Flooring contractors need an autonomous floor grinding robot for concrete and epoxy floors in halls and car parks. Operators are scarce, and walking behind a heavy grinder all day is hard work. The contractor owns the machine, runs it in long shifts and pays for its repairs. Lost days cost more than the purchase price, so this is a premium product. Wearing parts must be reachable with hand tools.

The robot grinds dry, in fine, abrasive dust that contains silica. Suction has to stay up without attention, and most sites have no compressed air. One person must be able to change the grinding tools without a hoist and without lying under the machine. The slab may be slightly hollow or tilted. Between areas, a driver takes the robot through doors and up ramps by remote control.

About 100 are built a year. The maker is a builder of industrial machines with sheet metal, machining, welding, painting and electrical shops. Its suppliers offer castings, forgings, gears, mouldings, heat treatment and electronics.

| Need | Target or limit |
|---|---|
| Grinding width | 780 mm |
| Supply | 380 V, three phases, 50 Hz, 25 kW; IEC 60309 plug, 63 A, five poles |
| Length × width × height, travelling straight | 2,700 × 1,050 × 1,900 mm at most |
| Mass, empty | 1,500 kg at most |
| Strip left unground at a wall | 100 mm beside, 200 mm ahead, at most |
| Ramp | 12 degrees |
| Speed under remote control | 0.4 m/s at least |
| Dust carried | 90 litres at least, 110 kg |
| Hand force to release or refit the full dust container | 250 N at most |
| Exhaust air | final filter of class H13 |
| Touch detection | on all sides |

# The design

**What the floor and the site ask**

The heaviest travelling case is a 12 degree ramp with 110 kg of dust. At the estimated mass of 1,320 kg, the pull is 1,430 × 9.81 × sin 12° = 2.9 kN. The other cases are a head stuck while its lift pulls 15 kN, 400 N on the bin's hand lever, and 250 mbar of suction.

**Decisions**

1. **Head in front, driven wheels close behind, casters at the tail.** A head between the axles would leave a long unground strip ahead. Here the tools reach y = −886 and the bumper's strip y = −1,050, which leaves 164 mm. Two separately driven wheels steer the robot, so it needs no steering axle.

2. **Four tools on a turning carrier.** A single 780 mm disc hardly cuts at its centre. Four 268 mm plates on a 512 mm circle sweep 512 + 268 = 780 mm.
   - A 20-tooth sun drives four 34-tooth idlers and four 40-tooth spindle gears, all module 4. A 20-tooth pinion on each spindle walks round a fixed 108-tooth gear.
   - At 1,470 rpm the carrier turns at 125 rpm and the tools at about 800 rpm over the floor. Each spindle gets 15,000 / 4 / 83.5 = 45 N m, against 120 N m for its rubber coupling.
   - A fixed internal ring round the pinions would have a 592 mm pitch circle. The central gear needs only 432 mm, and it bolts straight to a hub that hangs from the motor plate through the main bearing.

3. **An oil case that is clamped, not welded.** Two 15 mm aluminium discs carry the bores. Eight pillars clamp a rolled drum between them and squeeze each 5 mm gasket by 1 mm. Welding would pull the bores out of line. Labyrinths shield the spindle seals and the main bearing from grit. The life of gears and bearings in long shifts, and the oil's temperature, have still to be worked out.

4. **A head that follows the slab.** A gimbal ring allows 3 degrees of pitch and roll. The stops are 16 mm dowels in 24 mm holes, 75 mm from the pivots: 4 / 75 gives 3 degrees. The skirt floats 14 mm on six shoulder screws and rides on a brush that lets air in.

5. **One central electric cylinder lifts the head to 45 degrees.** Two side cylinders would have to run in step.
   - Head and fork need an estimated 2.2 kN m. The shortest lever, with the head fully down, is 207 mm, so the cylinder pulls 10.6 kN of its rated 15 kN.
   - At 15 kN the 60 × 60 × 5 cross tube bends under 7.5 kN × 227 mm. The pull runs across its diagonal, so its corners see about 130 MPa, well below the yield of S355.
   - A 20 mm plunger, 110 mm from the pivot, locks the raised fork. The head's weight puts at most 2.2 / 0.11 = 20 kN on it, or 64 MPa in shear. If the cylinder pushes down against it with 15 kN, that becomes (2.2 + 15 × 0.23) / 0.11 = 51 kN, so the plunger needs a switch that blocks the lift; the model has none yet.
   - The middle of the tool face then stands about 485 mm above the floor, tilted toward the front.

6. **Wheel drives.** Each 300 mm wheel needs 2,917 × 0.15 / 2 = 219 N m on the ramp. A 1 kW servo motor on a 100:1 hollow-shaft reducer gives 270 N m rated and 750 N m peak.
   - Wheel loads go into two 6208 bearings in a separate housing. With the whole laden mass on the driven wheels, the 40 mm axle sees 7.0 kN × 56 mm, or 63 MPa, at the outer bearing.
   - The brakes have hand releases for towing.
   - A stop at 1 m/s² acts like 5.8 degrees more slope. Head downhill on the ramp that makes 12 + 5.8 = 17.8 degrees, past the estimated 16.6 at which the robot tips. A tilt sensor in the control cabinet therefore opens its contacts at 9 degrees head down, and the safety relay then allows 0.1 m/s at most.

7. **Dust.** A 3 kW side-channel blower draws through a class M cartridge and then an H13 cartridge. Air-pulse cleaning would need a compressor. Instead, a turning disc valve lets outside air in between the cartridges three times a second. It blows back through the first and drops its cake, and nothing rubs the pleats. Whether this keeps suction up through a shift is to be tested.
   - The bin has a 409 mm bore and is 775 mm deep, which gives 102 litres. It rolls out on its own casters.
   - A hand lever with 75 mm cranks lifts it against its seal. Dampers slow a full bin on the way down.

8. **Electrics away from dust.** The wired cabinets have sealed doors or covers. Fans blow filtered air into the three wired cabinets with doors, and the drive cabinet is closed. The main inverter's heat sink stands outside its cabinet.

9. **Frame and balance.** Rails are 50 × 50 × 8 tube and posts 40 × 40 × 6, thick enough for M8 and M6 threads. A notched solid tail plate of (806 × 130 − 100 × 80) × 50 mm weighs 38 kg and serves as counterweight to the raised head.
   - The casters swivel under this plate, 305 mm from the centreline. Under the rails, at 395 mm, one would swing out to 545 mm in a turn, 78 mm beyond the body's half width of 467 mm. Here it reaches 455 mm.
   - Sideways, the robot tips over a line from the tyre, at 417 mm, to a caster turned inward, at 255 mm. The centre of mass is estimated at no more than 270 mm behind the axle and 700 mm up, and a full bin draws it 15 mm aside. That leaves 362 mm to the line, and 362 / 700 gives 27 degrees.

**Making 100 a year without dedicated tools**

- Frame: sawn tube and cut plate, welded, then drilled and tapped, so that weld distortion does not move the holes.
- Covers, cabinets and doors: 2 mm DC01, laser cut, folded and powder coated.
- Fork and gimbal ring: S355 plate and box section, with the fork's bush seats bored in line.
- Gears: the sun, idlers and spindle gears are hobbed from 16MnCr5, case hardened and ground. The fixed gear is 42CrMo4 with induction-hardened teeth.
- Hubs, housings and cartridges: turned from C45, with ground bearing seats.
- Bin and filter housing: rolled and seam-welded S235.
- Bought: motors, reducers, cylinder, blower, filters, bearings, casters, sensors and switchgear.

**Cables and hoses**

- The head's hose spigot points toward the fork's pivot, so lifting bends the hose and does not stretch it.
- The motor's cables follow the left fork arm in a clamp. Door looms hang in a slack bow beside the hinges.
- The supply lead hooks into a sprung anchor under the tail. The anchor stops the robot at 500 N, and the plug takes no pull.

**Assembly and service**

1. Weld, drill and coat the frame; fit wheel drives and casters.
2. Build the gear case on the bench; add shroud, gimbal, motor, tools and fork.
3. Hang the cylinder, pin the head to the frame, then connect the cylinder.
4. Fit cradle, blower, filter, bin and lever.
5. Fit bumper, cabinets, doors, panels, hood and roof.

Shoes come off their magnets and pegs by hand, and the brush once its band clamp is undone. The filters come out through a lid in the roof. The gear oil is changed with the head locked up.

**Check against the brief**

The model below still lacks the strips that this table calls for under touch detection, and they hold up its release.

| Target | Verdict |
|---|---|
| Grinding width | Met: 780 mm |
| Supply | Voltage and plug met. Outputs of 15 + 3 + 2 + 0.5 = 20.5 kW leave 4.5 kW for losses; input to be tested |
| Size | Met: 2,450 × 934 × 1,690 mm |
| Mass | Met: 1,250 kg by design, about 1,320 kg by estimate; to be weighed |
| Unground strip | Met: 77 mm beside, 164 mm ahead |
| Ramp | Torque met. Tipping is estimated at 16.6 degrees with the head part raised, and at 27 degrees sideways; to be tested. Grip isn't shown: a 1 m/s² stop while backing down needs a friction of about 0.32 / 0.57 = 0.56 at the driven wheels. If dusty concrete gives less, the stop must be gentler |
| Speed | Met on the flat and with the head uphill: 30 rpm × π × 0.3 m = 0.47 m/s. Missed head downhill above 9 degrees, at 0.1 m/s: the tail needs more weight, or the buyer must be asked whether head uphill will do |
| Dust | Met: 102 litres to the brim. The four bin casters carry 200 kg |
| Hand force | (110 + 29) × 9.81 × 75 / 568 = 180 N before friction; to be tested |
| Exhaust | H13 cartridge fitted; leakage to be tested |
| Tool change | Head locked at 45 degrees, no hoist; the lock still needs the switch named in decision 5; reach past the bumper to be tested |
| Touch detection | Missed on the flanks, and at the tail where the socket box, isolator handle, casters and antennas stand out beyond the strip. Both flanks need strips, with a piece that opens for the bin, and the rear strip must move out behind all these parts; the length has 250 mm in hand. How the opening piece is hung and wired, and how the plug and its lead pass the rear strip, has to be worked out |
| Cost | Not costed |

**What I accept**

- Because parts stand out behind the rear strip, the robot never backs by itself. Because the flanks are bare, it turns only when it sees a free circle of 1.5 m radius about its axle, and it creeps in turns. These limits bridge the time until the strips are fitted; they don't replace them.
- Above 9 degrees it travels head uphill, or at 0.1 m/s at most, which stays open as said under speed.
- The tail swings out in a turn, so doorways are taken straight.
- The left caster, turned inward, comes within 25 mm of the middle of the supply lead's eye. Whether its wheel guard pushes the lead aside is to be tested.
- At full suction, air pressure can lift the bin off its cradle and flatten the foam seal, so that seal is a wearing part.

design.py (build123d, millimetres) builds the pieces and their assembly, and ends with product, the parts list, where each made piece names the folder of its shop programs. Part 1 of 7:

FILE: design.py
"""Autonomous floor grinding robot, 780 mm planetary head, 380 V.

z is up, the origin lies on the floor under the drive axle, +x is the robot's left, and it travels toward -y.
"""

from collections import namedtuple
from functools import cache
from math import acos, atan2, cos, degrees, hypot, pi, radians, sin, tan

from build123d import *


# ---------------------------------------------------------------- body
SHEET = 2
HALF = 455
INNER = HALF - SHEET
TAIL = 1266
UNDER = 260
WAIST = 914
HOOD_Z = 1439
ROOF_Z = 1590
TOP = ROOF_Z - SHEET
BROW_Y, BROW_TIP = 478, (75, 125)
BROW_RIM, BROW_SCREWS = (32, 4), (0.3, 0.78)  # width and thickness; places along each slant
KNEE_Y = -148
NOSE = (-692, 1056)
CHIN = (-73, 428)
NOTCH = (-202, 1078)
RECESS = (512, 1004)
RECESS_X = -22
RECESS_TOP = 937
RECESS_NOTCH = (683, 830)
NOTCH_W, BIN_GUIDE_X, GUIDE_T = 16, 290, 1
RECESS_SCREWS = (HALF - 12, (390, 570, 890))
BOLT_Z = 290
SLOT = (38, 5)
SLOT_PITCH = (58, 22)

# ---------------------------------------------------------------- frame
RAIL = (50, 50, 8, 10)  # width, height, wall, corner radius; the wall takes M8 threads
POST = (40, 40, 6, 8)  # the wall takes M6 threads
TAIL_DEPTH, ANCHOR_NOTCH = 130, 100  # the solid tail member keeps the casters down on a ramp; its notch clears the lead's anchor
DECK_T = 10
DECK_Z = UNDER + RAIL[1]
FLOOR_Z = DECK_Z + DECK_T
RAIL_Y = 160
SPINE_X = 200
CABINET_POSTS = (150, 400)
CABINET_LEVELS = (690, 1390)
CABINET_FRONT = -100
TOWER_Y = (RECESS[0] - SHEET - 20, RECESS[1] + SHEET + 20)
TOWER_X = (30, 387)
WAIST_Z = 965
STRUT_X, STRUT_ANGLE, STRUT_TOP = 78, 60, 880
SIDE_X, SIDE_T = 285, 20

# ---------------------------------------------------------------- wheels
WHEEL_D, WHEEL_W = 300, 76
AXLE_Z = WHEEL_D / 2
AXLE_D = 40
HOUSING_X, HUB_X, HUB_L, HUB_KEY = 289, 370, 54, 45
HUB_END = HUB_X + HUB_L
WHEEL_BOLTS, CAP_X = 100, 443
END_T, WASHER_T = 8, 5
HOUSING_BOLTS = 120
REDUCER_W, REDUCER_D, REDUCER_OFFSET, SERVO_SEAT = 100, 144, 80, 62
WHEEL_RATIO = 100
CASTER_D, CASTER_TRAIL = 200, 50
CASTER_AT = (305, 1195)  # far enough in that a caster never swings out beyond the body
CASTER_PLATE, CASTER_HOLES = (110, 140, 8), (80, 105)
PAD_T = 15
CASTER_TOP = UNDER - PAD_T
STRAP_Y = 1240

# ---------------------------------------------------------------- lift
HEAD_Y = -496
PIVOT = (20, 410)
ARM_X, ARM_T, ARM_H = 255, 25, 70
RING = (250, 215, 178, 40)  # half width, half length, bore radius, thickness
PIN_D, PIN_L, PIN_PILOT, PIN_HEAD = 30, 32, 25, 6
BUSH_D, BUSH_FLANGE, SIDE_PLAY = 36, 5, 1  # the play takes up what welding and cutting leave
STOP_AT, STOP_PIN, STOP_HOLE = 75, 16, 24
FLOAT = 3
CROSS_TUBE, CROSS_Y = (60, 60, 5, 8), -185
EYE = (-210, 478)
CYLINDER_L, CYLINDER_ANGLE = 780, 46
ANCHOR = (EYE[0] + CYLINDER_L * cos(radians(CYLINDER_ANGLE)), EYE[1] + CYLINDER_L * sin(radians(CYLINDER_ANGLE)))
EYE_D, EYE_LUG, ANCHOR_LUG = 25, (21, 15), (48, 10)  # bore; inner face and thickness of the lugs
LIFT = 45
WEAR_STROKE = 13
SINK, REST_R, REST_D, REST_BORE = 4, 155, 20, 19.97  # just past that, the fork lands on a dowel, clear of the servos
LOCK_R, LOCK_D, LOCK_THROW, LOCK_BOLTS = 110, 20, 30, 46  # a plunger locks the raised fork while shoes are changed
HEAD_SENSOR, SENSOR_D = (-105, 385), 18  # sees the arm until the head is 40 mm up

# ---------------------------------------------------------------- head
SHROUD_D, SHROUD_Z, SHROUD_TOP, LID_T = 770, 100, 315, 8
SHROUD_T, SHROUD_BOLTS = 3, 740
SKIRT_D, SKIRT_Z, SKIRT_RING = 796, (20, 205), 10
SKIRT_SCREW_Z, SKIRT_SCREWS, SKIRT_PIN, SKIRT_FLOAT = 162, 6, 8, 14
SKIRT_SLOT = (SKIRT_FLOAT + SKIRT_PIN, SKIRT_PIN + 0.6)
PORT_Z, PORT_ANGLE, PORT_L, HOSE_D = 258, 45, 85, 60  # the port aims at the fork's pivot, so lifting bends the hose and does not stretch it
MOTOR_Z, MOTOR_D, COWL_Z, MOTOR_TOP = 335, 312, 685, 945
MOTOR_FLANGE, MOTOR_SPIGOT, MOTOR_BOLTS, MOTOR_SHAFT = 350, 250, 300, (42, 110)  # IEC 60072 flange FF300, frame 160
MOTOR_ENTRY, FAN_ENTRY, ENTRY_L = (89, -204, 505), (43, -194, 818), 25  # where the glands stand on the terminal boxes, and their length
MODULE, BACKLASH = 4, 0.15
SUN, IDLER, PLANET, PINION, FIXED = 20, 34, 40, 20, 108  # teeth; a planet has twice its pinion's, so the spindles are in time however they engage
IDLER_R = MODULE * (SUN + IDLER) / 2
SPINDLE_R = MODULE * (PINION + FIXED) / 2
GEAR_Z, FIXED_Z = (165, 200), (212, 232)
DISC_D, DISC_T, LOWER_Z, UPPER_Z = 730, 15, 107, 241
DRUM_D, DRUM_T, PILLAR_D = 720, 4, 34
PILLAR_R = DRUM_D / 2 - DRUM_T - PILLAR_D / 2 - 0.5  # the pillars centre the drum
DRUM_GASKET, DRUM_SQUEEZE = 5, 1  # the pillars squeeze each gasket by a fifth, 13 to 27% over all tolerances
STUB_D, STUB_RING, STUB_SEAT = 18, (18, 2.5), (24.5, 1.9)  # ends of pillars and idler pins; their O-rings; the counterbores that squeeze these by 24%
# 7 litres of ISO VG 220 oil stand in a ring at the turning drum; the planets dip 15 mm into it and spray all meshes.
# With the head locked up and the plugs turned to the bottom, the outer one drains the case, and the inner one is filled until it runs over.
OIL_PORT, OIL_BEARING, LEVEL_R = 20, 45, 122
FILLER, FILLER_HOLE = (150, -150), 40  # the breather stays above the oil at any tilt and any stop of the carrier
KING_D, KING_Z, KING_BOLTS = 130, (240, 294), 240
KING_REGISTER = 204  # centres the carrier on the king housing, and so the pinions on the fixed gear
KING_RIM, KING_FLANGE, V_RING = 298, 202, (190, 8)  # top of the housing; the hub's flange; seat and fitted height of the V-ring between them
MAZE_GAP, MAZE_D, MAZE_Z, NECK_D, NECK_Z = 0.5, 82, 72, 60, 81  # grease-packed labyrinths shield the king bearing and the spindles' seals
CARTRIDGE_Z, CARTRIDGE_D, CARTRIDGE_BOLTS = (84, 160), 100, 120
O_RING, GROOVE = (94, 3), (95, 4)  # bore and cord; root diameter and width
LEAD_IN = (4, 14)  # length and angle of the cone that eases these rings into the lower disc
GRIND_WIDTH = 780
PLATE_D, PLATE_Z, PLATE_T = GRIND_WIDTH - 2 * SPINDLE_R, 18, 12
SHOE_R, SHOE_PEGS = 103, ((20, 0), (-14, 17), (-14, -17))
COUPLING_T, COUPLING_BOLTS = 22, 100
HUB_Z = PLATE_Z + PLATE_T + COUPLING_T
B6205, B6208, B61926 = (25, 52, 15), (40, 80, 18), (130, 180, 24)  # bore, outside, width
TIGHT, SLIP = 0.02, 0.04  # interference of rings and dowels; play of keyed hubs
EASY, END_FLOAT = 0.01, 0.2  # a bearing ring whose load stands still slides on its seat, and has this much room along it

# ---------------------------------------------------------------- bumper
BUMPER, BUMPER_Z = (30, 60, 2, 3), 398
BUMPER_FRONT, BUMPER_CORNER, PLUG_T = -1040, 155, 12
BUMPER_END = CHIN[0] - 1 - PLUG_T
SUPPORT_Y, FOOT_T = (-270, 60), 8
CARRIER_H = 48

# ---------------------------------------------------------------- dust unit
BIN = (200, sum(RECESS) / 2)
BIN_D, BIN_Z = 412, (140, 918)
DOLLY, DOLLY_H, DOLLY_CASTERS = 424, 65, 344
BIN_LIFT, BIN_WHEEL, BIN_TRAIL = 74, 50, 20
BIN_AXLE = BIN_LIFT + BIN_WHEEL / 2 - BIN_Z[0]
BAIL_AT, BAIL_L, BAIL_LEAN, BAIL_D, BAIL_SWING = (205, 750), 568, 23, 20, 100
CRANK_R, CRANK_PAST, CRANK_T, BAIL_PLATE_T = 75, 5, 12, 15
CATCH, CATCH_R = (30, 20, 20), 230
BAIL_Y = RECESS[1] - BIN[1] - 13
CRADLE_DROP = CRANK_R * (cos(radians(CRANK_PAST)) - cos(radians(BAIL_SWING - CRANK_PAST)))
GUIDE_Z, GUIDE_ROD, CRADLE_T = (443, 713), 20, 12  # two blocks a rod, 270 apart and 118 beside the load: it would take a friction of 1.1 to jam them
GUIDE_BLOCK, GUIDE_BOLTS, GUIDE_GRIP = (60, 54, 50), (45, 32), 40  # width, length along the rod and height
ROD_Z = GUIDE_Z[0] - GUIDE_BLOCK[1] / 2 - 6
GUIDES = [(-118, s * (RECESS[1] - BIN[1] - GUIDE_BLOCK[2] / 2)) for s in (-1, 1)]
DAMPER_Z, SEAT_W, SEAT_H = (585, 740), 30, 50
DAMPERS = [(-165, s * (RECESS[1] - BIN[1] - SEAT_W / 2)) for s in (-1, 1)]
FILTER_Z, FILTER_TOP, LID_TOP, LID_TOP_T = 925, 1395, 1500, 8
FLANGE_D, FLANGE_BOLTS, FLANGE_T, FLANGE_BORE, COLLAR_T = 464, 440, 8, 330, 10
ELEMENT, ELEMENT_FLANGE, PLEATS = (324, 440), (384, 2), (60, 109)  # diameter and length; diameter and thickness; number and inner radius
ELEMENT_LUG = (16, 20)  # the earthing lug on its flange lies in a notch of the collar
SAFETY, SAFETY_PLEATS, SAFETY_Z = (180, 400), (48, 48), 1385  # the H13 cartridge hangs inside the first, on the outlet's neck
GASKET_T, GASKET_GAP = 6, (COLLAR_T - ELEMENT_FLANGE[1]) / 2  # free and bolted down
SEAT_Z = FILTER_TOP + FLANGE_T
LID_Z = SEAT_Z + COLLAR_T
SHIM_T, FILTER_BOLTS = 2, (75, 325)
BAFFLE = (174, 14, 140)  # radius, half angle, height
INLET, OUTLET = (210, 1200), (150, 1461)  # bearing and height
# The shaker is a disc valve on the lid. Three times a second it lets outside air in between the two cartridges: the vacuum there
# collapses, the air blows back through the outer one and shakes its cake into the bin. Nothing touches the pleats.
VALVE, VALVE_PORT, VALVE_R = (190, 6), 50, 62  # diameter and thickness; diameter and place of the two ports
BRIDGE, BRIDGE_BOLTS, BRIDGE_GAP = (240, 90, 4), (216, 60), 10
SHAKER_D, SHAKER_L, SHAKER_END = 16, 57, 44  # the shaft's top lies SHAKER_END above the motor's flange
VALVE_SEAT = (200, 0.5)  # diameter and depth; it is milled after welding
CROWN_Z = LID_TOP + LID_TOP_T
SHAKER_Z = CROWN_Z + BRIDGE_GAP + BRIDGE[2]
WING = (30, 8, 5)  # radius, height and thickness of the dogs that turn the disc
BLOWER, PORT_SPAN, PORT_Y = (-205, 1015), 152, 1140  # it shakes on its mounts 22 mm clear of the isolator's box
EXHAUST_Y, JOG_Z, JOG_ANGLE = 1190, 680, 15  # the pipe steps back from the blower's port
EXHAUST_X = BLOWER[0] - PORT_SPAN / 2
MOUNT_H, MOUNT_SPAN, PORT_TOP = 30, 290, 600
JOG = (0, EXHAUST_Y - PORT_Y, (EXHAUST_Y - PORT_Y) / tan(radians(JOG_ANGLE)))
SILENCER_D, SILENCER_Z = 120, (1400, 1633)
GUARD_Z, GUARD_SCREWS = (966, 1360), (1100, (996, 1163, 1330))

# ---------------------------------------------------------------- walls: u runs along a wall, v up, w into the robot
RIGHT = Location(Plane((-HALF, 0, 0), (0, 1, 0), (1, 0, 0)))
LEFT = Location(Plane((HALF, 0, 0), (0, -1, 0), (-1, 0, 0)))
REAR = Location(Plane((0, TAIL, 0), (1, 0, 0), (0, -1, 0)))

Cabinet = namedtuple("Cabinet", "wall u v width height depth bolts slot")
CABINETS = {
    "Power": Cabinet(LEFT, -448, 643, 596, 794, 235, ((48, 548), (47, 747)), (298, 490)),
    "Drive": Cabinet(RIGHT, KNEE_Y, 643, 596, 794, 235, ((48, 548), (47, 747)), (298, 490)),
    "Blower": Cabinet(RIGHT, BROW_Y, 920, 600, 668, 235, ((62, 538), (45, 608)), (410, 220)),
    "Control": Cabinet(REAR, -20, 743, 457, 845, 220, ((50, 407), (57, 777)), (200, 260)),
    "Locker": Cabinet(RIGHT, BROW_Y, FLOOR_Z, 279, 598, 235, None, None),
}
DOOR_DEPTH, DOOR_GAP, LIP, HINGE, HINGE_END = 20, 2, 22, 7, 110
LIP_W = DOOR_DEPTH + DOOR_GAP
SPACER, BACKPLATE_T, PLATE_EDGE, STUD_EDGE = 10, 3, (30, 50), (55, 94)
SEAL = (12, 14)  # from the door's edge, width
SEAM = 1  # gap of the cabinets' corner seams, which are welded shut
FLAT_SEAL, STANDOFF = (18, 3), (7.1, 4)  # width and thickness; the clinch standoffs in its holes stop the squeeze at a third
SEAL_GAP, SEAL_LINE = STANDOFF[1] - SHEET, 14  # the screws' line from the edge
FRAME_W = LIP_W - SEAL_GAP - SHEET
COVER, COVER_W = (530, 700, 13), FRAME_W - SEAL_GAP  # the drive cabinet's own lid passes the window behind the large hatch
DUCT, HEAT_SINK = (212, 420, 73), (176, 296)  # a niche in the power cabinet's back keeps the main inverter's heat sink in outside air
LATCH_EDGE, CAM_T, DOOR_SWING = 62, 5, 95
CAM_RAMP = (30, 50, 20)  # from the pivot, bearing, slope; it draws the door 4 mm onto its seal
SWITCH_EDGE, SWITCH_H = 175, 50
VENT, VENT_HOLE, POCKET_DEPTH = 120, 92, 40
Door = namedtuple("Door", "latch fans outlets light pocket buttons")
DOORS = {  # places from the hinged lower corner
    "Power": Door(394, ((96, 95), (496, 95)), ((96, 627), (496, 627)), (296, 739), (296, 630, 165, 82), ((338, 630), (254, 630))),
    "Blower": Door(329, ((98, 99), (498, 99)), ((98, 502), (498, 502)), (298, 616), (298, 506, 165, 82), ((340, 506), (256, 506))),
    "Control": Door(418, ((96, 95), (340, 95)), ((340, 667),), (224, 791), (160, 670, 226, 142), ((215, 705), (125, 705), (125, 637), (215, 637))),
    "Locker": Door(350, (), (), None, None, ()),
}

Panel = namedtuple("Panel", "size places screws handles skins")
PANELS = {  # width and height; wall and middle of each copy; a quarter of the screws; heights of the handles; what it is screwed to
    "Large": Panel((572, 742), ((RIGHT, 138, 1015),), ((175, 363), (278, 198)), (-248, 248), ("Right cheek",)),
    "Low": Panel((448, 208), ((RIGHT, 204, 487), (LEFT, -204, 487)), ((180, 96),), (0,), ("Right cheek", "Left cheek")),
    "Blower": Panel((436, 322), ((RIGHT, 1008, 701),), ((150, 153),), (0,), ("Right skirt",)),
    "Tail": Panel((186, 278), ((LEFT, -1137, 553),), ((85, 105),), (0,), ("Left tail panel",)),
    "Rear": Panel((254, 278), ((REAR, 113, 553),), ((119, 120),), (0,), ("Tail panel",)),
}
PANEL_LAP = 17
HANDLE, HANDLE_HOLE, HANDLE_SCREWS, HANDLE_DEPTH = (126, 80), (96, 50), (112, 66), 15
DUST_HANDLE_Z = 1518
LID_X, LID_EARS = -42, (130, 330)  # the filter is changed through this lid
LID_TONGUES, TONGUE = [BIN[1] - 155, BIN[1] + 155], (56, 12)
SOCKET_AT, SOCKET_BOX = (362, 628), (125, 125, 134)
INLET_HOLE, MAINS_BUSH = 72, (SOCKET_AT[0] + 14, SOCKET_AT[1])
ISOLATOR_AT, ISOLATOR_SCREWS = (-230, 615), (40, 78)
ISOLATOR_BOX, ISOLATOR_LID, ISOLATOR_GLAND = (120, 240, 60), (106, 226), (95, 28)  # 87 mm to fan the cores out at each end, 34 beside the switch
LEAD_ANCHOR, ANCHOR_BOLTS = (130, 1110), 64  # the supply lead's mesh grip hooks on under the tail, so that the plug takes no pull
WHIPS = ((-45, 1490), (-125, 1190))
RANGER_L = 24
RANGER_AT = ((RIGHT, 830, 364), (LEFT, -1052, 368))
LIDAR_Y, LIDAR_TOP = 435, 1690
PUCK_AT, PLUGS_Y = (275, 378), (680, 963)
HORN_Z, PLINTH = 1526, (150, 104, 37)
CAMERA_AT, CAMERA_SCREWS = (345, -590, 1015), (-542, (1040, 1095))

# ---------------------------------------------------------------- switchgear
Unit = namedtuple("Unit", "cabinet size places")
UNITS = {  # screwed to a backplate, the main inverter to its duct: width, height, depth; middle of each copy
    "Main inverter": Unit("Power", (210, 340, 170), ((385, 350),)),
    "Mains filter": Unit("Power", (90, 250, 110), ((205, 350),)),
    "Branch fuses": Unit("Power", (80, 150, 54), ((72, 350),)),
    "Traction supply": Unit("Drive", (180, 300, 110), ((470, 520),)),
    "Servo driver": Unit("Drive", (70, 180, 130), ((110, 300), (210, 300), (310, 300))),
    "Blower inverter": Unit("Blower", (130, 230, 160), ((450, 290),)),
    "Computer": Unit("Control", (200, 170, 70), ((290, 330),)),
    "Tilt sensor": Unit("Control", (50, 90, 30), ((360, 712),)),
}
DIN_RAILS = {"Power": (298, 670), "Drive": (200, 600), "Blower": (200, 300), "Control": (228, 540)}
DIN_L = 340  # EN 60715 rail, 35 x 7.5
MODULES = {  # clipped to a rail: width, height, depth; cabinet and place along the rail of each copy
    "Main breaker": ((108, 90, 78), (("Power", -30),)),
    "Contactor": ((55, 95, 100), (("Power", 54), ("Power", 111))),
    "Phase monitor": ((22, 80, 90), (("Power", 152),)),
    "Control supply": ((85, 125, 120), (("Drive", 40),)),
    "End bracket": ((9, 46, 36), (("Drive", -7), ("Drive", 87))),
    "Servo fuses": ((66, 80, 70), (("Drive", 130),)),
    "Motor starter": ((45, 90, 80), (("Blower", 60),)),
    "Safety relay": ((45, 100, 110), (("Control", -90),)),
    "Router": ((46, 120, 95), (("Control", 90),)),
    "Terminal block": ((80, 55, 45), (("Power", -128), ("Drive", -60), ("Blower", -40), ("Control", 0))),
}
BOARD, BOARD_HOLES, BOARD_AT, BOARD_STANDOFF = (100, 140, 1.6), (90, 130), (115, 330), 10
BOARD_PLUGS, PLUG_H = ((-18, 60), (22, 60), (-28, -60), (0, -60), (28, -60)), 8.5
CABLE_SLOT, CLAMP_Y, CLAMPED = 84, -230, ((20, 20), (9, -10))  # the fork's cables: diameter, height over the pivot
AERIAL_AT, AERIAL_SLOT, DECK_HOLES = (715, 160), (120, 50), ((-370, 800), (60, 1085))
EARTH_V, EARTH_W, DOOR_EARTH, TAIL_EARTH = 250, 100, (45, 440), 560
LOOM_U, LOOM_V, LOOM_W = 40, (130, 370), (70, 160, 40)  # the slack bow beside the hinges: its ends; depth of foot, bulge and head
DECK_EARTHS, BOX_EARTH, COVER_EARTH, CHEEK_EARTH = ((390, 442), (SOCKET_AT[0], 1190), (366, 1150), (-390, 442)), (366, 608), (-220, -120), (442, 400)
REACTOR_AT, RESISTOR_AT, FLOOR_CASE, FOOT_HOLES = (370, 300), (-370, 300), (124, 200), (90, 230)
REACTOR_H, RESISTOR_H, GLAND_H = 190, 120, 24


# ================================================================ where each copy stands
SIDES, ROUND_ABOUT = (-1, 1), ((1, 1), (-1, 1), (-1, -1), (1, -1))
X, Y, Z = Vector(1, 0, 0), Vector(0, 1, 0), Vector(0, 0, 1)
FLIP = Rot(180, 0, 0)
HEAD = Pos(0, HEAD_Y, 0)
DRUM = Pos(*BIN, 0)


def facing(point, way, across=None):
    return Location(Plane(origin=point, x_dir=across, z_dir=way))


def ring_of(radius, count, z=0, start=0):
    return [Rot(0, 0, start + 360 * k / count) * Pos(radius, 0, z) for k in range(count)]


def corners(width, height):
    return [(a * width / 2, b * height / 2) for a in SIDES for b in SIDES]


def border(width, height, columns, rows):
    """The outer points of a grid."""
    return [(width * (i / (columns - 1) - 0.5), height * (j / (rows - 1) - 0.5)) for i in range(columns) for j in range(rows) if i in (0, columns - 1) or j in (0, rows - 1)]


def upright(x):
    """For a plate that stands along the robot: its outline is drawn in y and z, its thickness runs from x toward +x."""
    return facing((x, 0, 0), X, Y)


def across(y):
    """For a plate that stands across the robot: its outline is drawn in x and z, its thickness runs from y toward -y."""
    return facing((0, y, 0), -Y, X)


def end_plates(at, width):
    """The two plates that close a channel."""
    return [at * upright(x) for x in (-width / 2 - SHEET, width / 2)]


def cabinet(name, part):
    return f"{'Front' if name == 'Power' else name} cabinet {part}"


def box_at(name):
    return CABINETS[name].wall * Pos(CABINETS[name].u, CABINETS[name].v, 0)


def door_at(name):
    return box_at(name) * Pos(DOOR_GAP, DOOR_GAP, 0)


def door_size(name):
    return CABINETS[name].width - 2 * DOOR_GAP, CABINETS[name].height - 2 * DOOR_GAP


def plate_studs(name):
    box = CABINETS[name]
    return [(box.width / 2 + a, box.height / 2 + b) for a, b in corners(box.width - 2 * STUD_EDGE[0], box.height - 2 * STUD_EDGE[1])]


def plate_w(name):
    return CABINETS[name].depth - SHEET - SPACER - BACKPLATE_T


def mounted(name, u, v):
    return box_at(name) * Pos(u, v, plate_w(name)) * Rot(0, 180, 0)


def latch_at(name):
    return door_at(name) * Pos(door_size(name)[0] - LATCH_EDGE, DOORS[name].latch + 40, 0)


def switch_at(name):
    """On the cabinet's floor, behind the door's free corner."""
    return box_at(name) * Pos(CABINETS[name].width - SWITCH_EDGE, SHEET, LIP_W + 20) * Rot(-90, 0, 0)


def slot_at(name):
    return box_at(name) * Pos(CABINETS[name].slot[0], 0, plate_w(name) - 10 - CABLE_SLOT / 2) * Rot(-90, 0, 0)


def hinge_heights(name):
    return HINGE_END, door_size(name)[1] - HINGE_END


RAIL_X, BAY_X = INNER - RAIL[0] / 2, INNER - RAIL[0]
END_Y = TAIL - SHEET
WALL_Y = (RECESS[0] - SHEET, RECESS[1] + SHEET)
RAIL_Z, TOP_BAR_Z = UNDER + RAIL[1] / 2, TOP - 20
STRUT_FOOT = CABINET_POSTS[1] - (STRUT_TOP - FLOOR_Z) / tan(radians(STRUT_ANGLE))
BUMPER_X, BUMPER_Y = HALF - BUMPER[0] / 2, BUMPER_FRONT + BUMPER[0] / 2
BUMPER_CUT = BUMPER_CORNER - BUMPER[0] / 2 * (1 - tan(pi / 8))
SUPPORT_X, SUPPORT_Z = INNER - 21, FLOOR_Z + FOOT_T + 20

Tube = namedtuple("Tube", "section runs mitres", defaults=((0, 0),))
TUBES = {  # section; start, end and the direction of the width for each copy
    "Right rail": Tube(RAIL, [((-RAIL_X, RAIL_Y, RAIL_Z), (-RAIL_X, END_Y, RAIL_Z), X)]),
    "Left front rail": Tube(RAIL, [((RAIL_X, RAIL_Y, RAIL_Z), (RAIL_X, WALL_Y[0], RAIL_Z), X)]),
    "Left tail rail": Tube(RAIL, [((RAIL_X, WALL_Y[1], RAIL_Z), (RAIL_X, END_Y, RAIL_Z), X)]),
    "Cross member": Tube(RAIL, [((-BAY_X, y, RAIL_Z), (BAY_X, y, RAIL_Z), Y) for y in (RAIL_Y + 25, WALL_Y[0] - 25, WALL_Y[1] + 25)]),
    "Spine": Tube(RAIL, [((RECESS_X - SHEET - 25, WALL_Y[0], RAIL_Z), (RECESS_X - SHEET - 25, WALL_Y[1], RAIL_Z), X)]),
    "Strut bearer": Tube(RAIL, [((s * STRUT_X, 45, RAIL_Z), (s * STRUT_X, RAIL_Y, RAIL_Z), X) for s in SIDES]),
    "Deck bearer": Tube(RAIL, [((s * STRUT_X, RAIL_Y + RAIL[0], RAIL_Z), (s * STRUT_X, WALL_Y[0] - RAIL[0], RAIL_Z), X) for s in SIDES]),
    "Front post": Tube(POST, [((s * SPINE_X, CABINET_POSTS[0], FLOOR_Z), (s * SPINE_X, CABINET_POSTS[0], CABINET_LEVELS[1] + 30), X) for s in SIDES]),
    "Cabinet post": Tube(POST, [((s * SPINE_X, CABINET_POSTS[1], FLOOR_Z), (s * SPINE_X, CABINET_POSTS[1], CABINET_LEVELS[1] + 30), s * X) for s in SIDES]),
    "Cabinet arm": Tube(POST, [((s * SPINE_X, CABINET_FRONT - 30, z), (s * SPINE_X, CABINET_POSTS[0] - 20, z), s * X) for s in SIDES for z in CABINET_LEVELS]),
    "Tie bar": Tube(POST, [((20 - SPINE_X, y, z), (SPINE_X - 20, y, z), Y) for y, z in ((CABINET_POSTS[1], STRUT_TOP + 20), *((y, CABINET_LEVELS[1]) for y in CABINET_POSTS))]),
    "Strut": Tube(POST, [((s * STRUT_X, STRUT_FOOT, FLOOR_Z), (s * STRUT_X, CABINET_POSTS[1], STRUT_TOP), Vector(0, sin(radians(STRUT_ANGLE)), -cos(radians(STRUT_ANGLE)))) for s in SIDES], (90 - STRUT_ANGLE,) * 2),
    "Tower post": Tube(POST, [((x, TOWER_Y[0], FLOOR_Z), (x, TOWER_Y[0], TOP - 40), X) for x in (-SPINE_X, TOWER_X[1])]),
    "Tail post": Tube(POST, [((x, TOWER_Y[1], FLOOR_Z), (x, TOWER_Y[1], TOP - 40), X) for x in TOWER_X]),
    "Top bar": Tube(POST, [((-SPINE_X - 20, y, TOP_BAR_Z), (TOWER_X[1] + 30, y, TOP_BAR_Z), Y) for y in TOWER_Y]),
    "Front filter bar": Tube(POST, [((20 - SPINE_X, TOWER_Y[0], WAIST_Z), (TOWER_X[1] - 20, TOWER_Y[0], WAIST_Z), Y)]),
    "Rear filter bar": Tube(POST, [((TOWER_X[0] + 20, TOWER_Y[1], WAIST_Z), (TOWER_X[1] - 20, TOWER_Y[1], WAIST_Z), Y)]),
    "Cabinet rail": Tube(POST, [((-SPINE_X, WALL_Y[0], z), (-SPINE_X, TOWER_Y[1] + 30, z), X) for z in (WAIST_Z, TOP - 60)]),
    "Rail stay": Tube(POST, [((20 - SPINE_X, TOWER_Y[1], WAIST_Z), (TOWER_X[0] - 20, TOWER_Y[1], WAIST_Z), Y)]),
    "Fork tube": Tube(CROSS_TUBE, [((-ARM_X, CROSS_Y, PIVOT[1]), (ARM_X, CROSS_Y, PIVOT[1]), Y)]),
    "Bumper side": Tube(BUMPER, [((s * BUMPER_X, BUMPER_END, BUMPER_Z), (s * BUMPER_X, BUMPER_Y + BUMPER_CUT, BUMPER_Z), s * X) for s in SIDES], (0, 22.5)),
    "Bumper corner": Tube(BUMPER, [((s * BUMPER_X, BUMPER_Y + BUMPER_CUT, BUMPER_Z), (s * (BUMPER_X - BUMPER_CUT), BUMPER_Y, BUMPER_Z), s * X - Y) for s in SIDES], (-22.5, 22.5)),
    "Bumper front": Tube(BUMPER, [((BUMPER_CUT - BUMPER_X, BUMPER_Y, BUMPER_Z), (BUMPER_X - BUMPER_CUT, BUMPER_Y, BUMPER_Z), -Y)], (-22.5, 22.5)),
    "Bumper support": Tube(POST, [((s * SUPPORT_X, SUPPORT_Y[0], SUPPORT_Z), (s * SUPPORT_X, SUPPORT_Y[1], SUPPORT_Z), X) for s in SIDES]),
}

AXLES = [facing((0, 0, AXLE_Z), s * X, s * Y) for s in SIDES]
REDUCERS = [Pos(s * (SIDE_X - REDUCER_W / 2), 0, AXLE_Z) for s in SIDES]
SERVOS = [at * Pos(0, -REDUCER_OFFSET, SERVO_SEAT) for at in REDUCERS]
CASTERS = [Pos(s * CASTER_AT[0], CASTER_AT[1], 0) for s in SIDES]
SPINDLES = [HEAD * at for at in ring_of(SPINDLE_R, 4)]
IDLERS = [HEAD * at for at in ring_of(IDLER_R, 4)]
PILLARS = ring_of(PILLAR_R, 8, 0, 22.5)
STUBS = PILLARS + ring_of(IDLER_R, 4)
OIL_PORTS = [Rot(0, 0, OIL_BEARING) * Pos(r, 0) for r in (LEVEL_R, PILLAR_R)]
SHOES = ring_of(SHOE_R, 3, PLATE_Z, 0)
KING_DOWELS = ring_of(55.5, 2, 0, 30)
SEATS_6208 = (CARTRIDGE_Z[0] + 12, CARTRIDGE_Z[1] - B6208[2])
GROOVE_Z = LOWER_Z + DISC_T / 2
SKIRT_PINS = [HEAD * at * facing((0, 0, 0), X, Z) for at in ring_of(SHROUD_D / 2 + SKIRT_RING, SKIRT_SCREWS, SKIRT_SCREW_Z)]
COWL_SCREWS = [HEAD * at * facing((0, 0, 0), X) for at in ring_of(MOTOR_D / 2, 4, COWL_Z + 32, 45)]
GIMBAL = HEAD * Pos(0, 0, PIVOT[1])
PITCH_PINS = [GIMBAL * facing((s * RING[0], 0, 0), s * X, Y) for s in SIDES]
ROLL_PINS = [GIMBAL * facing((0, s * RING[1], 0), s * Y, -s * X) for s in SIDES]
FORK_PINS = [facing((s * SIDE_X, *PIVOT), -s * X, Y) for s in SIDES]
LOCK_AT = tuple((Pos(*PIVOT) * Rot(0, 0, -LIFT) * Pos(-LOCK_R, 0)).position)[:2]
REST_AT = tuple((Pos(*PIVOT) * Rot(0, 0, SINK) * Pos(-REST_R, -(ARM_H + REST_D) / 2)).position)[:2]
LOCK = facing((-SIDE_X - SIDE_T, *LOCK_AT), -X, Y)
CYLINDER = facing((0, *ANCHOR), Vector(0, *EYE) - Vector(0, *ANCHOR), X)
EYE_PIN, ANCHOR_PIN = facing((-sum(EYE_LUG), *EYE), X), facing((-sum(ANCHOR_LUG), *ANCHOR), X)
PIN_ENDS = [at * Pos(0, 0, 2 * sum(lug) + 0.5) for at, lug in ((EYE_PIN, EYE_LUG), (ANCHOR_PIN, ANCHOR_LUG))]
BAIL = [facing((BAIL_AT[0], BIN[1] + s * BAIL_Y + CRANK_T / 2, BAIL_AT[1]), -Y, X) for s in SIDES]
CRANK_PIN = (CRANK_R * sin(radians(CRANK_PAST)), CRANK_R * cos(radians(CRANK_PAST)))
CRADLE_Z = BAIL_AT[1] + CRANK_PIN[1] + 6
ROD_L = round(CRADLE_Z + CRADLE_T - ROD_Z) - 1
BAIL_STOPS = [(Rot(0, 0, angle) * Pos(55, side * 21)).position for angle, side in ((BAIL_LEAN - 90, -1), (90 - CRANK_PAST + BAIL_SWING, 1))]
BAIL_OPEN = Vector(sin(radians(BAIL_LEAN + BAIL_SWING)), 0, -cos(radians(BAIL_LEAN + BAIL_SWING)))
CATCHES = [facing(Vector(BAIL_AT[0], y, BAIL_AT[1]) + BAIL_OPEN * CATCH_R + BAIL_OPEN.cross(Y) * ((BAIL_D + CATCH[1]) / 2 + 0.1), -s * Y, BAIL_OPEN) for s, y in zip(SIDES, RECESS)]
BIN_CASTERS = [DRUM * Pos(a, b, BIN_Z[0]) for a, b in corners(DOLLY_CASTERS, DOLLY_CASTERS)]
GUIDE_SEATS = [[facing((BIN[0] + GUIDES[0][0], y, z), -s * Y, X) for z in GUIDE_Z] for s, y in zip(SIDES, RECESS)]
FILTER_SEATS = [facing((x, y - s * SHIM_T, WAIST_Z), -s * Y, -s * X) for s, y in zip(SIDES, RECESS) for x in FILTER_BOLTS]
SHAKER = DRUM * Pos(0, 0, SHAKER_Z)
WINGS = [SHAKER * Rot(0, 0, turn) * facing((0, WING[2] / 2, SHAKER_END - SHAKER_L), -Y, X) for turn in (0, 180)]
INLET_AT = DRUM * Rot(0, 0, INLET[0]) * Pos(BIN_D / 2, 0, INLET[1])
LID_AT = DRUM * Rot(0, 0, OUTLET[0])
OUTLET_AT = LID_AT * facing((BIN_D / 2 - 6, 0, OUTLET[1]), X, Z)
BRIDGE_AT = DRUM * Rot(0, 0, 135) * Pos(0, 0, CROWN_Z)
BRIDGE_FEET = [BRIDGE_AT * Pos(a, b) for a, b in corners(*BRIDGE_BOLTS)]
PORT_AT = HEAD * facing((0, SHROUD_D / 2, PORT_Z), Y.rotate(Axis.X, PORT_ANGLE), Y.rotate(Axis.X, PORT_ANGLE - 90))
SPIGOT_L, ELBOW = 64, (20, 120, 45)
MOUNTS = [Pos(BLOWER[0] + a, BLOWER[1] + b, FLOOR_Z) for a, b in corners(MOUNT_SPAN, MOUNT_SPAN)]
HANDLES = {name: [wall * Pos(u, v + h, -SHEET) for wall, u, v in p.places for h in p.handles] for name, p in PANELS.items()}
HANDLES["Lid"] = [LEFT * Pos(-BIN[1], DUST_HANDLE_Z, 0)]
SOCKET = REAR * Pos(*SOCKET_AT, 0) * FLIP
MAINS_INLET = facing((SOCKET_AT[0] - SOCKET_BOX[0] / 2, TAIL + 76, SOCKET_AT[1]), -X, Y)
SLOPE = Vector(0, NOSE[0] - KNEE_Y, NOSE[1] - HOOD_Z)
BROW = [(-HALF, BROW_Y - 2), (-BROW_TIP[0], BROW_TIP[1]), BROW_TIP, (HALF, BROW_Y - 2), (HALF, WALL_Y[0])]
SLANT = Vector(BROW[3]) - Vector(BROW_TIP)
BUMPER_RANGERS = [*(facing((s * HALF, BUMPER_FRONT + BUMPER_CORNER + 32, BUMPER_Z), -s * X, -s * Y) for s in SIDES), facing((0, BUMPER_FRONT, BUMPER_Z), Y, -X)]
LIT = [name for name, door in DOORS.items() if door.light]
WIRED = [name for name, box in CABINETS.items() if box.bolts]
AERIALS = box_at("Control") * facing((0, *AERIAL_AT), X, Y)
BUTTONS = {name: [door_at(name) * Pos(u, v, POCKET_DEPTH) for u, v in DOORS[name].buttons] for name in LIT}
POCKET_AT = {name: door_at(name) * Pos(*DOORS[name].pocket[:2], POCKET_DEPTH + SHEET) * FLIP for name in LIT}
DRIVE_SIZE = CABINETS["Drive"].width, CABINETS["Drive"].height
FRAME_AT, COVER_AT = box_at("Drive") * Pos(DRIVE_SIZE[0] / 2, DRIVE_SIZE[1] / 2), RIGHT * Pos(*PANELS["Large"].places[0][1:])
FRAME_LINE, COVER_LINE = ([side - 2 * SEAL_LINE for side in size[:2]] for size in (DRIVE_SIZE, COVER))
FRAME_SCREWS, COVER_SCREWS, INVERTER_SCREWS = border(*FRAME_LINE, 4, 5), border(*COVER_LINE, 4, 5), border(186, 322, 3, 2)
DUCT_FACE = DUCT[2] - SPACER - BACKPLATE_T
DUCT_AT = mounted("Power", *UNITS["Main inverter"].places[0]) * Pos(0, 0, DUCT_FACE)

AT = {name: [facing(a, Vector(b) - Vector(a), way) for a, b, way in tube.runs] for name, tube in TUBES.items()}
AT |= {
    "Deck": [Pos(0, 0, DECK_Z)], "Tail member": [Pos(0, END_Y, UNDER)],
    "Lock plate": [upright(-SIDE_X - SIDE_T)], "Side plate": [upright(SIDE_X)],
    "Caster pad": [at * Pos(0, 0, CASTER_TOP) for at in CASTERS],
    "Anchor lug": [upright(-sum(ANCHOR_LUG)), upright(ANCHOR_LUG[0])],
    "Bail plate": [across(WALL_Y[0]), across(WALL_Y[1] + BAIL_PLATE_T)],
    "Front recess wall": [facing((0, WALL_Y[0], 0), Y, -X)],
    "Rear recess wall": [across(WALL_Y[1])],
    "Recess back": [upright(RECESS_X - SHEET)],
    "Guide block": GUIDE_SEATS[0], "Floating block": GUIDE_SEATS[1],
    "Damper seat": [DRUM * Pos(*p, DAMPER_Z[0] - SEAT_H) for p in DAMPERS],
    "Bin guide": [Pos(0, y, sum(RECESS_NOTCH) / 2) * Rot(90 + 90 * s, 0, 0) for s, y in zip(SIDES, RECESS)],
    "Bail stop": [facing((BAIL_AT[0] + p.X, y + s * BAIL_PLATE_T, BAIL_AT[1] + p.Y), -s * Y) for s, y in zip(SIDES, WALL_Y) for p in BAIL_STOPS],
    "Bail catch": CATCHES,
    # wheels
    "Axle housing": AXLES, "Axle": AXLES, "Wheel hub": AXLES, "Tyre": AXLES,
    "Hub cap": [at * Pos(0, 0, CAP_X) for at in AXLES],
    "Axle spacer": [at * Pos(0, 0, HOUSING_X + B6208[2]) for at in AXLES],
    "Reducer case": REDUCERS, "Reducer output": REDUCERS, "Reducer input": SERVOS, "Servo stator": SERVOS, "Servo rotor": SERVOS,
    "Caster plate": CASTERS, "Caster fork": CASTERS,
    "Caster wheel": [at * facing((0, CASTER_TRAIL, CASTER_D / 2), X) for at in CASTERS],
    "Earthing strap": [Pos(0, STRAP_Y, 0)],
    "Bearing 6208 inner": (SEATS := [at * Pos(0, 0, x) for at in AXLES for x in (HOUSING_X, HUB_X - B6208[2])] + [at * Pos(0, 0, z) for at in SPINDLES for z in SEATS_6208]),
    "Bearing 6208 outer": SEATS,
    "Long key": [at * Pos(AXLE_D / 2 - 5, 0, SIDE_X - REDUCER_W / 2) for at in AXLES],
    "Hub key": [at * Pos(AXLE_D / 2 - 5, 0, HUB_X + 25) for at in AXLES],
    "Key": [at * Pos(AXLE_D / 2 - 5, 0, z) for z in (HUB_Z + 22, sum(GEAR_Z) / 2) for at in SPINDLES],
    "End plate": [at * Pos(0, 0, HUB_END) for at in AXLES] + [at * Pos(0, 0, HUB_Z - END_T) for at in SPINDLES] + [HEAD * Pos(0, 0, GEAR_Z[0] - 2 - END_T)],
    # lift
    "Fork arm": [upright(-ARM_X - ARM_T), upright(ARM_X)],
    "Fork lug": [upright(-sum(EYE_LUG)), upright(EYE_LUG[0])],
    "Gimbal ring": [GIMBAL * Pos(0, 0, -RING[3] / 2)],
    "Pivot pin": FORK_PINS + PITCH_PINS + ROLL_PINS,
    "Pivot bush": [at * Pos(0, 0, BUSH_FLANGE) for at in FORK_PINS + PITCH_PINS + ROLL_PINS],
    "Stop dowel": [at * Pos(STOP_AT, 0, -20) for at in PITCH_PINS + ROLL_PINS],
    "Heavy washer": [*[at * Pos(0, 0, -SIDE_T - WASHER_T) for at in FORK_PINS], *PIN_ENDS, *[HEAD * at * Pos(0, 0, UPPER_Z + DISC_T) for at in PILLARS], *[at * Pos(0, 0, LOWER_Z - WASHER_T) for at in IDLERS],
                     *[HEAD * at * Pos(0, 0, LOWER_Z - WASHER_T) for at in PILLARS]],
    "Pin nut": [at * Pos(0, 0, -SIDE_T - WASHER_T) * FLIP for at in FORK_PINS],
    "Cylinder case": [CYLINDER], "Cylinder rod": [CYLINDER], "Eye pin": [EYE_PIN], "Anchor pin": [ANCHOR_PIN],
    "Lock case": [LOCK], "Lock pin": [LOCK], "Fork rest": [facing((-SIDE_X - SIDE_T, *REST_AT), X)], "Head sensor": [facing((-SIDE_X - SIDE_T, *HEAD_SENSOR), -X, Y)],
    # head
    "Head plate": [HEAD * Pos(0, 0, SHROUD_TOP - LID_T)],
    "Motor plate": [HEAD * Pos(0, 0, SHROUD_TOP)],
    "Roll bracket": [at * Pos(0, 0, BUSH_FLANGE) for at in ROLL_PINS],
    "Shroud": [HEAD], "Shroud flange": [HEAD * Pos(0, 0, SHROUD_TOP - 2 * LID_T)], "Skirt ring": [HEAD], "Skirt": [HEAD], "Skirt screw": SKIRT_PINS, "Floor lip": [HEAD], "Lip band": [HEAD],
    "Head spigot": [PORT_AT], "Filler cap": [HEAD * Pos(*FILLER, SHROUD_TOP) * FLIP], "Breather plug": [HEAD * Pos(*FILLER, UPPER_Z + DISC_T)],
    "Motor stator": [HEAD], "Motor rotor": [HEAD], "Motor cowl": [HEAD], "Fan gland": [HEAD * facing(FAN_ENTRY, X, Z)], "Sun gear": [HEAD], "King hub": [HEAD], "King housing": [HEAD], "King seal": [HEAD * Pos(0, 0, KING_RIM)],
    "Motor key": [HEAD * Pos(MOTOR_SHAFT[0] / 2 - 5, 0, MOTOR_Z - MOTOR_SHAFT[1] / 2)],
    "Bearing 61926 inner": (SEATS := [HEAD * Pos(0, 0, z) for z in (KING_Z[0], KING_Z[1] - B61926[2])]),
    "Bearing 61926 outer": SEATS,
    "King spacer": [HEAD * Pos(0, 0, KING_Z[0] + B61926[2])],
    "King collar": [HEAD * Pos(0, 0, FIXED_Z[1])],
    "King dowel": [HEAD * at * Pos(0, 0, FIXED_Z[1] - 15) for at in KING_DOWELS],
    "Fixed gear": [HEAD * Pos(0, 0, FIXED_Z[0]) * Rot(0, 0, 180 / FIXED)],
    "Lower disc": [HEAD * Pos(0, 0, LOWER_Z)], "Upper disc": [HEAD * Pos(0, 0, UPPER_Z)], "Carrier drum": [HEAD],
    "Carrier gasket": [HEAD * Pos(0, 0, z) for z in (LOWER_Z + DISC_T, UPPER_Z - DRUM_GASKET)],
    "Oil plug": [HEAD * at * Pos(0, 0, LOWER_Z) * FLIP for at in OIL_PORTS],
    "Stub seal": [HEAD * at * Pos(0, 0, z) for places, z in ((STUBS, LOWER_Z + DISC_T - STUB_SEAT[1] / 2), (PILLARS, UPPER_Z + STUB_SEAT[1] / 2)) for at in places],
    "Pillar": [HEAD * at for at in PILLARS],
    "Idler pin": IDLERS,
    "Idler gear": [at * Rot(0, 0, 180 / IDLER) for at in IDLERS],
    "Bearing 6205 inner": (SEATS := [at * Pos(0, 0, z) for at in IDLERS for z in (GEAR_Z[0], GEAR_Z[1] - B6205[2])]),
    "Bearing 6205 outer": SEATS,
    "Idler washer": [at * Pos(0, 0, GEAR_Z[1] + END_FLOAT) for at in IDLERS],
    "Cartridge": SPINDLES, "Spindle": SPINDLES, "Spindle gear": SPINDLES, "Drive hub": SPINDLES,
    "Spindle spacer": [at * Pos(0, 0, SEATS_6208[0] + B6208[2]) for at in SPINDLES],
    "Lip seal": [at * Pos(0, 0, CARTRIDGE_Z[0]) for at in SPINDLES],
    "Cartridge seal": [at * Pos(0, 0, GROOVE_Z) for at in SPINDLES],
    "Disc coupling": [at * Pos(0, 0, PLATE_Z + PLATE_T) for at in SPINDLES],
    "Coupling bush": [at * bush for at in SPINDLES for bush in ring_of(COUPLING_BOLTS / 2, 6, PLATE_Z + PLATE_T)],
    "Tool plate": [at * Pos(0, 0, PLATE_Z) for at in SPINDLES],
    "Diamond shoe": (SEATS := [at * shoe for at in SPINDLES for shoe in SHOES]),
    "Shoe magnet": SEATS,
    # bumper
    "Bumper foot": [Pos(s * (INNER - 53), (CHIN[0] + SUPPORT_Y[1] + 10) / 2, FLOOR_Z) * Rot(0, 0, 90 + 90 * s) for s in SIDES],
    "Bumper plug": [facing((s * BUMPER_X, BUMPER_END, BUMPER_Z), -Y, X) for s in SIDES],
    "Support plug": [facing((s * SUPPORT_X, SUPPORT_Y[0], SUPPORT_Z), Y, X) for s in SIDES],
    "Front crash strip": [Pos(0, 0, BUMPER_Z - BUMPER[1] / 2)],
    "Strip carrier": [Pos(0, TAIL, UNDER)], "Rear crash strip": [Pos(0, TAIL, UNDER)],
    "Ranger": BUMPER_RANGERS + [wall * Pos(u, v, 0) for wall, u, v in RANGER_AT],
    # dust unit
    "Dolly": [DRUM * Pos(0, 0, BIN_Z[0])], "Bin shell": [DRUM], "Bin rim": [DRUM],
    "Cradle": [DRUM * Pos(0, 0, CRADLE_Z)], "Cradle rod": [DRUM * Pos(*p, ROD_Z) for p in GUIDES],

    "Damper case": [DRUM * Pos(*p, DAMPER_Z[0]) for p in DAMPERS], "Damper rod": [DRUM * Pos(*p, CRADLE_Z) for p in DAMPERS],
    "Bin ear": [DRUM * Pos(0, 0, CRADLE_Z + CRADLE_T) * Rot(0, 0, turn) for turn in (0, 180)],
    "Bin handle": [DRUM * Pos(0, 0, 789)],
    "Dolly handle": [DRUM * Pos(DOLLY / 2, 0, BIN_Z[0] + 28)],
    "Bin caster top": BIN_CASTERS, "Bin caster fork": BIN_CASTERS,
    "Bin caster wheel": [at * facing((BIN_TRAIL, 0, BIN_AXLE), Y) for at in BIN_CASTERS],
    "Bail tube": [facing((BAIL_AT[0], BIN[1], BAIL_AT[1]), Vector(cos(radians(BAIL_LEAN)), 0, sin(radians(BAIL_LEAN))), Y)],
    "Bail crank": BAIL,
    "Crank dowel": [BAIL[0] * Pos(*CRANK_PIN, CRANK_T - 30), BAIL[1] * Pos(*CRANK_PIN, 0)],
    "Bail screw": [facing((BAIL_AT[0], BIN[1] + s * (BAIL_Y + CRANK_T / 2), BAIL_AT[1]), s * Y) for s in SIDES],
    "Filter base": [DRUM * Pos(0, 0, FILTER_Z)], "Bin gasket": [DRUM * Pos(0, 0, FILTER_Z - 10)], "Filter shell": [DRUM],
    "Tube sheet": [DRUM * Pos(0, 0, FILTER_TOP)], "Filter collar": [DRUM * Pos(0, 0, SEAT_Z)], "Filter cartridge": [DRUM * Pos(0, 0, SEAT_Z + GASKET_GAP)],
    "Filter gasket": [DRUM * Pos(0, 0, z) for z in (SEAT_Z + GASKET_GAP - GASKET_T, LID_Z - GASKET_GAP)], "Filter shim": FILTER_SEATS,
    "Inlet baffle": [DRUM * Rot(0, 0, INLET[0]) * Pos(0, 0, INLET[1] - BAFFLE[2] / 2)], "Inlet elbow": [INLET_AT],
    "Lid ring": [DRUM * Pos(0, 0, LID_Z)], "Lid shell": [DRUM], "Lid top": [DRUM * Pos(0, 0, LID_TOP)], "Hose spigot": [OUTLET_AT],
    "Hose cuff": [PORT_AT * Pos(0, 0, PORT_L), OUTLET_AT * Pos(0, 0, SPIGOT_L), INLET_AT * Pos(ELBOW[0] + ELBOW[1], 0, -ELBOW[1] - ELBOW[2]) * FLIP,
                  Pos(EXHAUST_X + PORT_SPAN, PORT_Y, PORT_TOP), Pos(EXHAUST_X, PORT_Y, PORT_TOP)],
    "Filter neck": [LID_AT * facing((0, 0, OUTLET[1]), -Z, -X)], "Safety filter": [DRUM * Pos(0, 0, SAFETY_Z)],
    "Shaker motor": [SHAKER], "Shaker output": [SHAKER], "Shaker shaft": [SHAKER],
    "Shaker bridge": [BRIDGE_AT * Pos(0, 0, BRIDGE_GAP)], "Bridge spacer": BRIDGE_FEET,
    "Shaker key": [SHAKER * Pos(SHAKER_D / 2 - 3, 0, SHAKER_END / 2)],
    "Shaker wing": WINGS, "Shaker disc": [DRUM * Pos(0, 0, CROWN_Z - VALVE_SEAT[1])],
    "Blower": [Pos(*BLOWER, FLOOR_Z + MOUNT_H)], "Blower mount": MOUNTS,
    "Exhaust pipe": [Pos(EXHAUST_X, PORT_Y, PORT_TOP)], "Silencer": [Pos(EXHAUST_X, EXHAUST_Y, SILENCER_Z[0])],
    "Silencer stay": [Pos(EXHAUST_X, EXHAUST_Y, ROOF_Z)],
    # covers
    "Right cheek": [RIGHT], "Right skirt": [RIGHT], "Left cheek": [LEFT], "Left tail panel": [LEFT], "Dust panel": [LEFT], "Lid panel": [LEFT], "Tail panel": [REAR],
    "Hood": [Pos(0, 0, HOOD_Z)], "Roof": [Pos(0, 0, TOP)], "Brow": [Pos(0, 0, HOOD_Z)], "Exhaust guard": [Pos(0, 0, GUARD_Z[0])],
    "Brow rim": [Pos(0, 0, TOP - BROW_RIM[1])], "Guard angle": [Pos(0, 0, GUARD_Z[0])],
    "Plinth": [Pos(0, BROW_TIP[1] - 1 - PLINTH[1] / 2, HOOD_Z + PLINTH[2]) * FLIP],
    "Handle": [at for places in HANDLES.values() for at in places],
    "Socket box": [SOCKET], "Socket flange": [SOCKET], "Socket lid": [SOCKET * Pos(0, 0, SOCKET_BOX[2] - SHEET)], "Mains inlet": [MAINS_INLET],
    "Isolator": [REAR * Pos(*ISOLATOR_AT, 0)], "Isolator box": [REAR * Pos(*ISOLATOR_AT, SHEET)], "Isolator lid": [REAR * Pos(*ISOLATOR_AT, SHEET + ISOLATOR_BOX[2])],
    "Lead anchor": [Pos(*LEAD_ANCHOR, DECK_Z)],
    "Whip antenna": [REAR * Pos(u, v, 0) for u, v in WHIPS],
    "Lidar bracket": [Pos(0, LIDAR_Y, ROOF_Z)], "Lidar cap": [Pos(0, LIDAR_Y, LIDAR_TOP - 3)], "Lidar": [Pos(0, LIDAR_Y, ROOF_Z + 3)], "Lidar window": [Pos(0, LIDAR_Y, ROOF_Z + 3)],
    "Puck antenna": [Pos(s * PUCK_AT[0], PUCK_AT[1], ROOF_Z) * FLIP for s in SIDES],
    "Roof plug": [Pos(0, y, ROOF_Z) * FLIP for y in PLUGS_Y],
    "Horn": [facing((0, BROW_TIP[1], HORN_Z), Y, -X)],
    "Right camera": [Pos(-INNER, *CAMERA_AT[1:])], "Left camera": [Pos(INNER, *CAMERA_AT[1:])],
    # cabinets
    "Drive frame": [FRAME_AT * Pos(0, 0, FRAME_W)], "Cabinet seal": [FRAME_AT * Pos(0, 0, LIP_W) * FLIP],
    "Drive cover": [COVER_AT * Pos(0, 0, COVER_W) * FLIP], "Cover seal": [COVER_AT * Pos(0, 0, FRAME_W) * FLIP],
    "Inverter duct": [DUCT_AT * FLIP], "Duct side": end_plates(DUCT_AT * FLIP, DUCT[0]), "Inverter seal": [DUCT_AT],
    "Plate spacer": (SEATS := [mounted(name, u, v) for name in WIRED for u, v in plate_studs(name)]),
    "Plate nut": SEATS,
    "Hinge pin": (SEATS := [door_at(name) * Pos(HINGE, v, HINGE) for name in DOORS for v in hinge_heights(name)]),
    "Hinge socket": SEATS,
    "Latch case": (SEATS := [latch_at(name) for name in DOORS]),
    "Latch lever": SEATS,
    "Latch cam": [at * Pos(0, 0, LIP_W + SHEET) for at in SEATS],
    "Vent": [door_at(name) * Pos(u, v, 0) for name in LIT for u, v in DOORS[name].fans],
    "Outlet vent": [door_at(name) * Pos(u, v, 0) for name in LIT for u, v in DOORS[name].outlets],
    "Light bar": [door_at(name) * Pos(*DOORS[name].light, 0) for name in LIT],
    "Button pocket": [POCKET_AT["Power"], POCKET_AT["Blower"]], "Control pocket": [POCKET_AT["Control"]],
    "Button pocket end": [at for name in ("Power", "Blower") for at in end_plates(POCKET_AT[name], DOORS[name].pocket[2])],
    "Control pocket end": end_plates(POCKET_AT["Control"], DOORS["Control"].pocket[2]),
    "Stop button": [BUTTONS["Power"][0], BUTTONS["Blower"][0]], "Reset button": [BUTTONS["Power"][1], BUTTONS["Blower"][1]],
    "Start button": BUTTONS["Control"][:2], "Selector": BUTTONS["Control"][2:],
    "Contact block": [at * Pos(0, 0, SHEET) for name in LIT for at in BUTTONS[name]],
    "DIN rail": [mounted(name, *at) for name, at in DIN_RAILS.items()],
    "IO board": [mounted("Control", *BOARD_AT) * Pos(0, 0, BOARD_STANDOFF - BACKPLATE_T)],
    "Board standoff": [mounted("Control", *BOARD_AT) * Pos(a, b, -BACKPLATE_T) for a, b in corners(*BOARD_HOLES)],
    "Door switch": [switch_at(name) for name in LIT], "Door magnet": [door_at(name) * Pos(door_size(name)[0] + DOOR_GAP - SWITCH_EDGE, SWITCH_H - 12, SHEET) for name in LIT],
    "Door buffer": [door_at(name) * Pos(door_size(name)[0] - 12, v, SHEET) for name in DOORS if name not in LIT for v in (60, door_size(name)[1] - 60)],
    "Earth stud": [*[box_at(name) * facing((SHEET, EARTH_V, EARTH_W), X) for name in WIRED], *[door_at(name) * Pos(*DOOR_EARTH, SHEET) for name in LIT],
                   REAR * Pos(SOCKET_AT[0], TAIL_EARTH, SHEET), *[Pos(*p, FLOOR_Z) for p in DECK_EARTHS], REAR * Pos(*BOX_EARTH, SHEET - SOCKET_BOX[2]),
                   COVER_AT * Pos(*COVER_EARTH, COVER_W), RIGHT * Pos(*CHEEK_EARTH, SHEET)],
    "Aerial cable frame": [AERIALS], "Deck bush": [Pos(*p, FLOOR_Z) * FLIP for p in DECK_HOLES],
    "Cable bush": [REAR * Pos(*MAINS_BUSH, 0)], "Cable clamp": [upright(ARM_X + ARM_T) * Pos(CLAMP_Y, PIVOT[1], 0)],
    "Line reactor": [Pos(*REACTOR_AT, FLOOR_Z)], "Braking resistor": [Pos(*RESISTOR_AT, FLOOR_Z)],
}
AT |= {cabinet(name, part): [box_at(name)] for name in CABINETS for part in ("shell", "top", "floor")}
AT |= {f"{name} backplate": [box_at(name) * Pos(0, 0, plate_w(name))] for name in WIRED}
AT |= {f"{name} door": [door_at(name)] for name in DOORS}
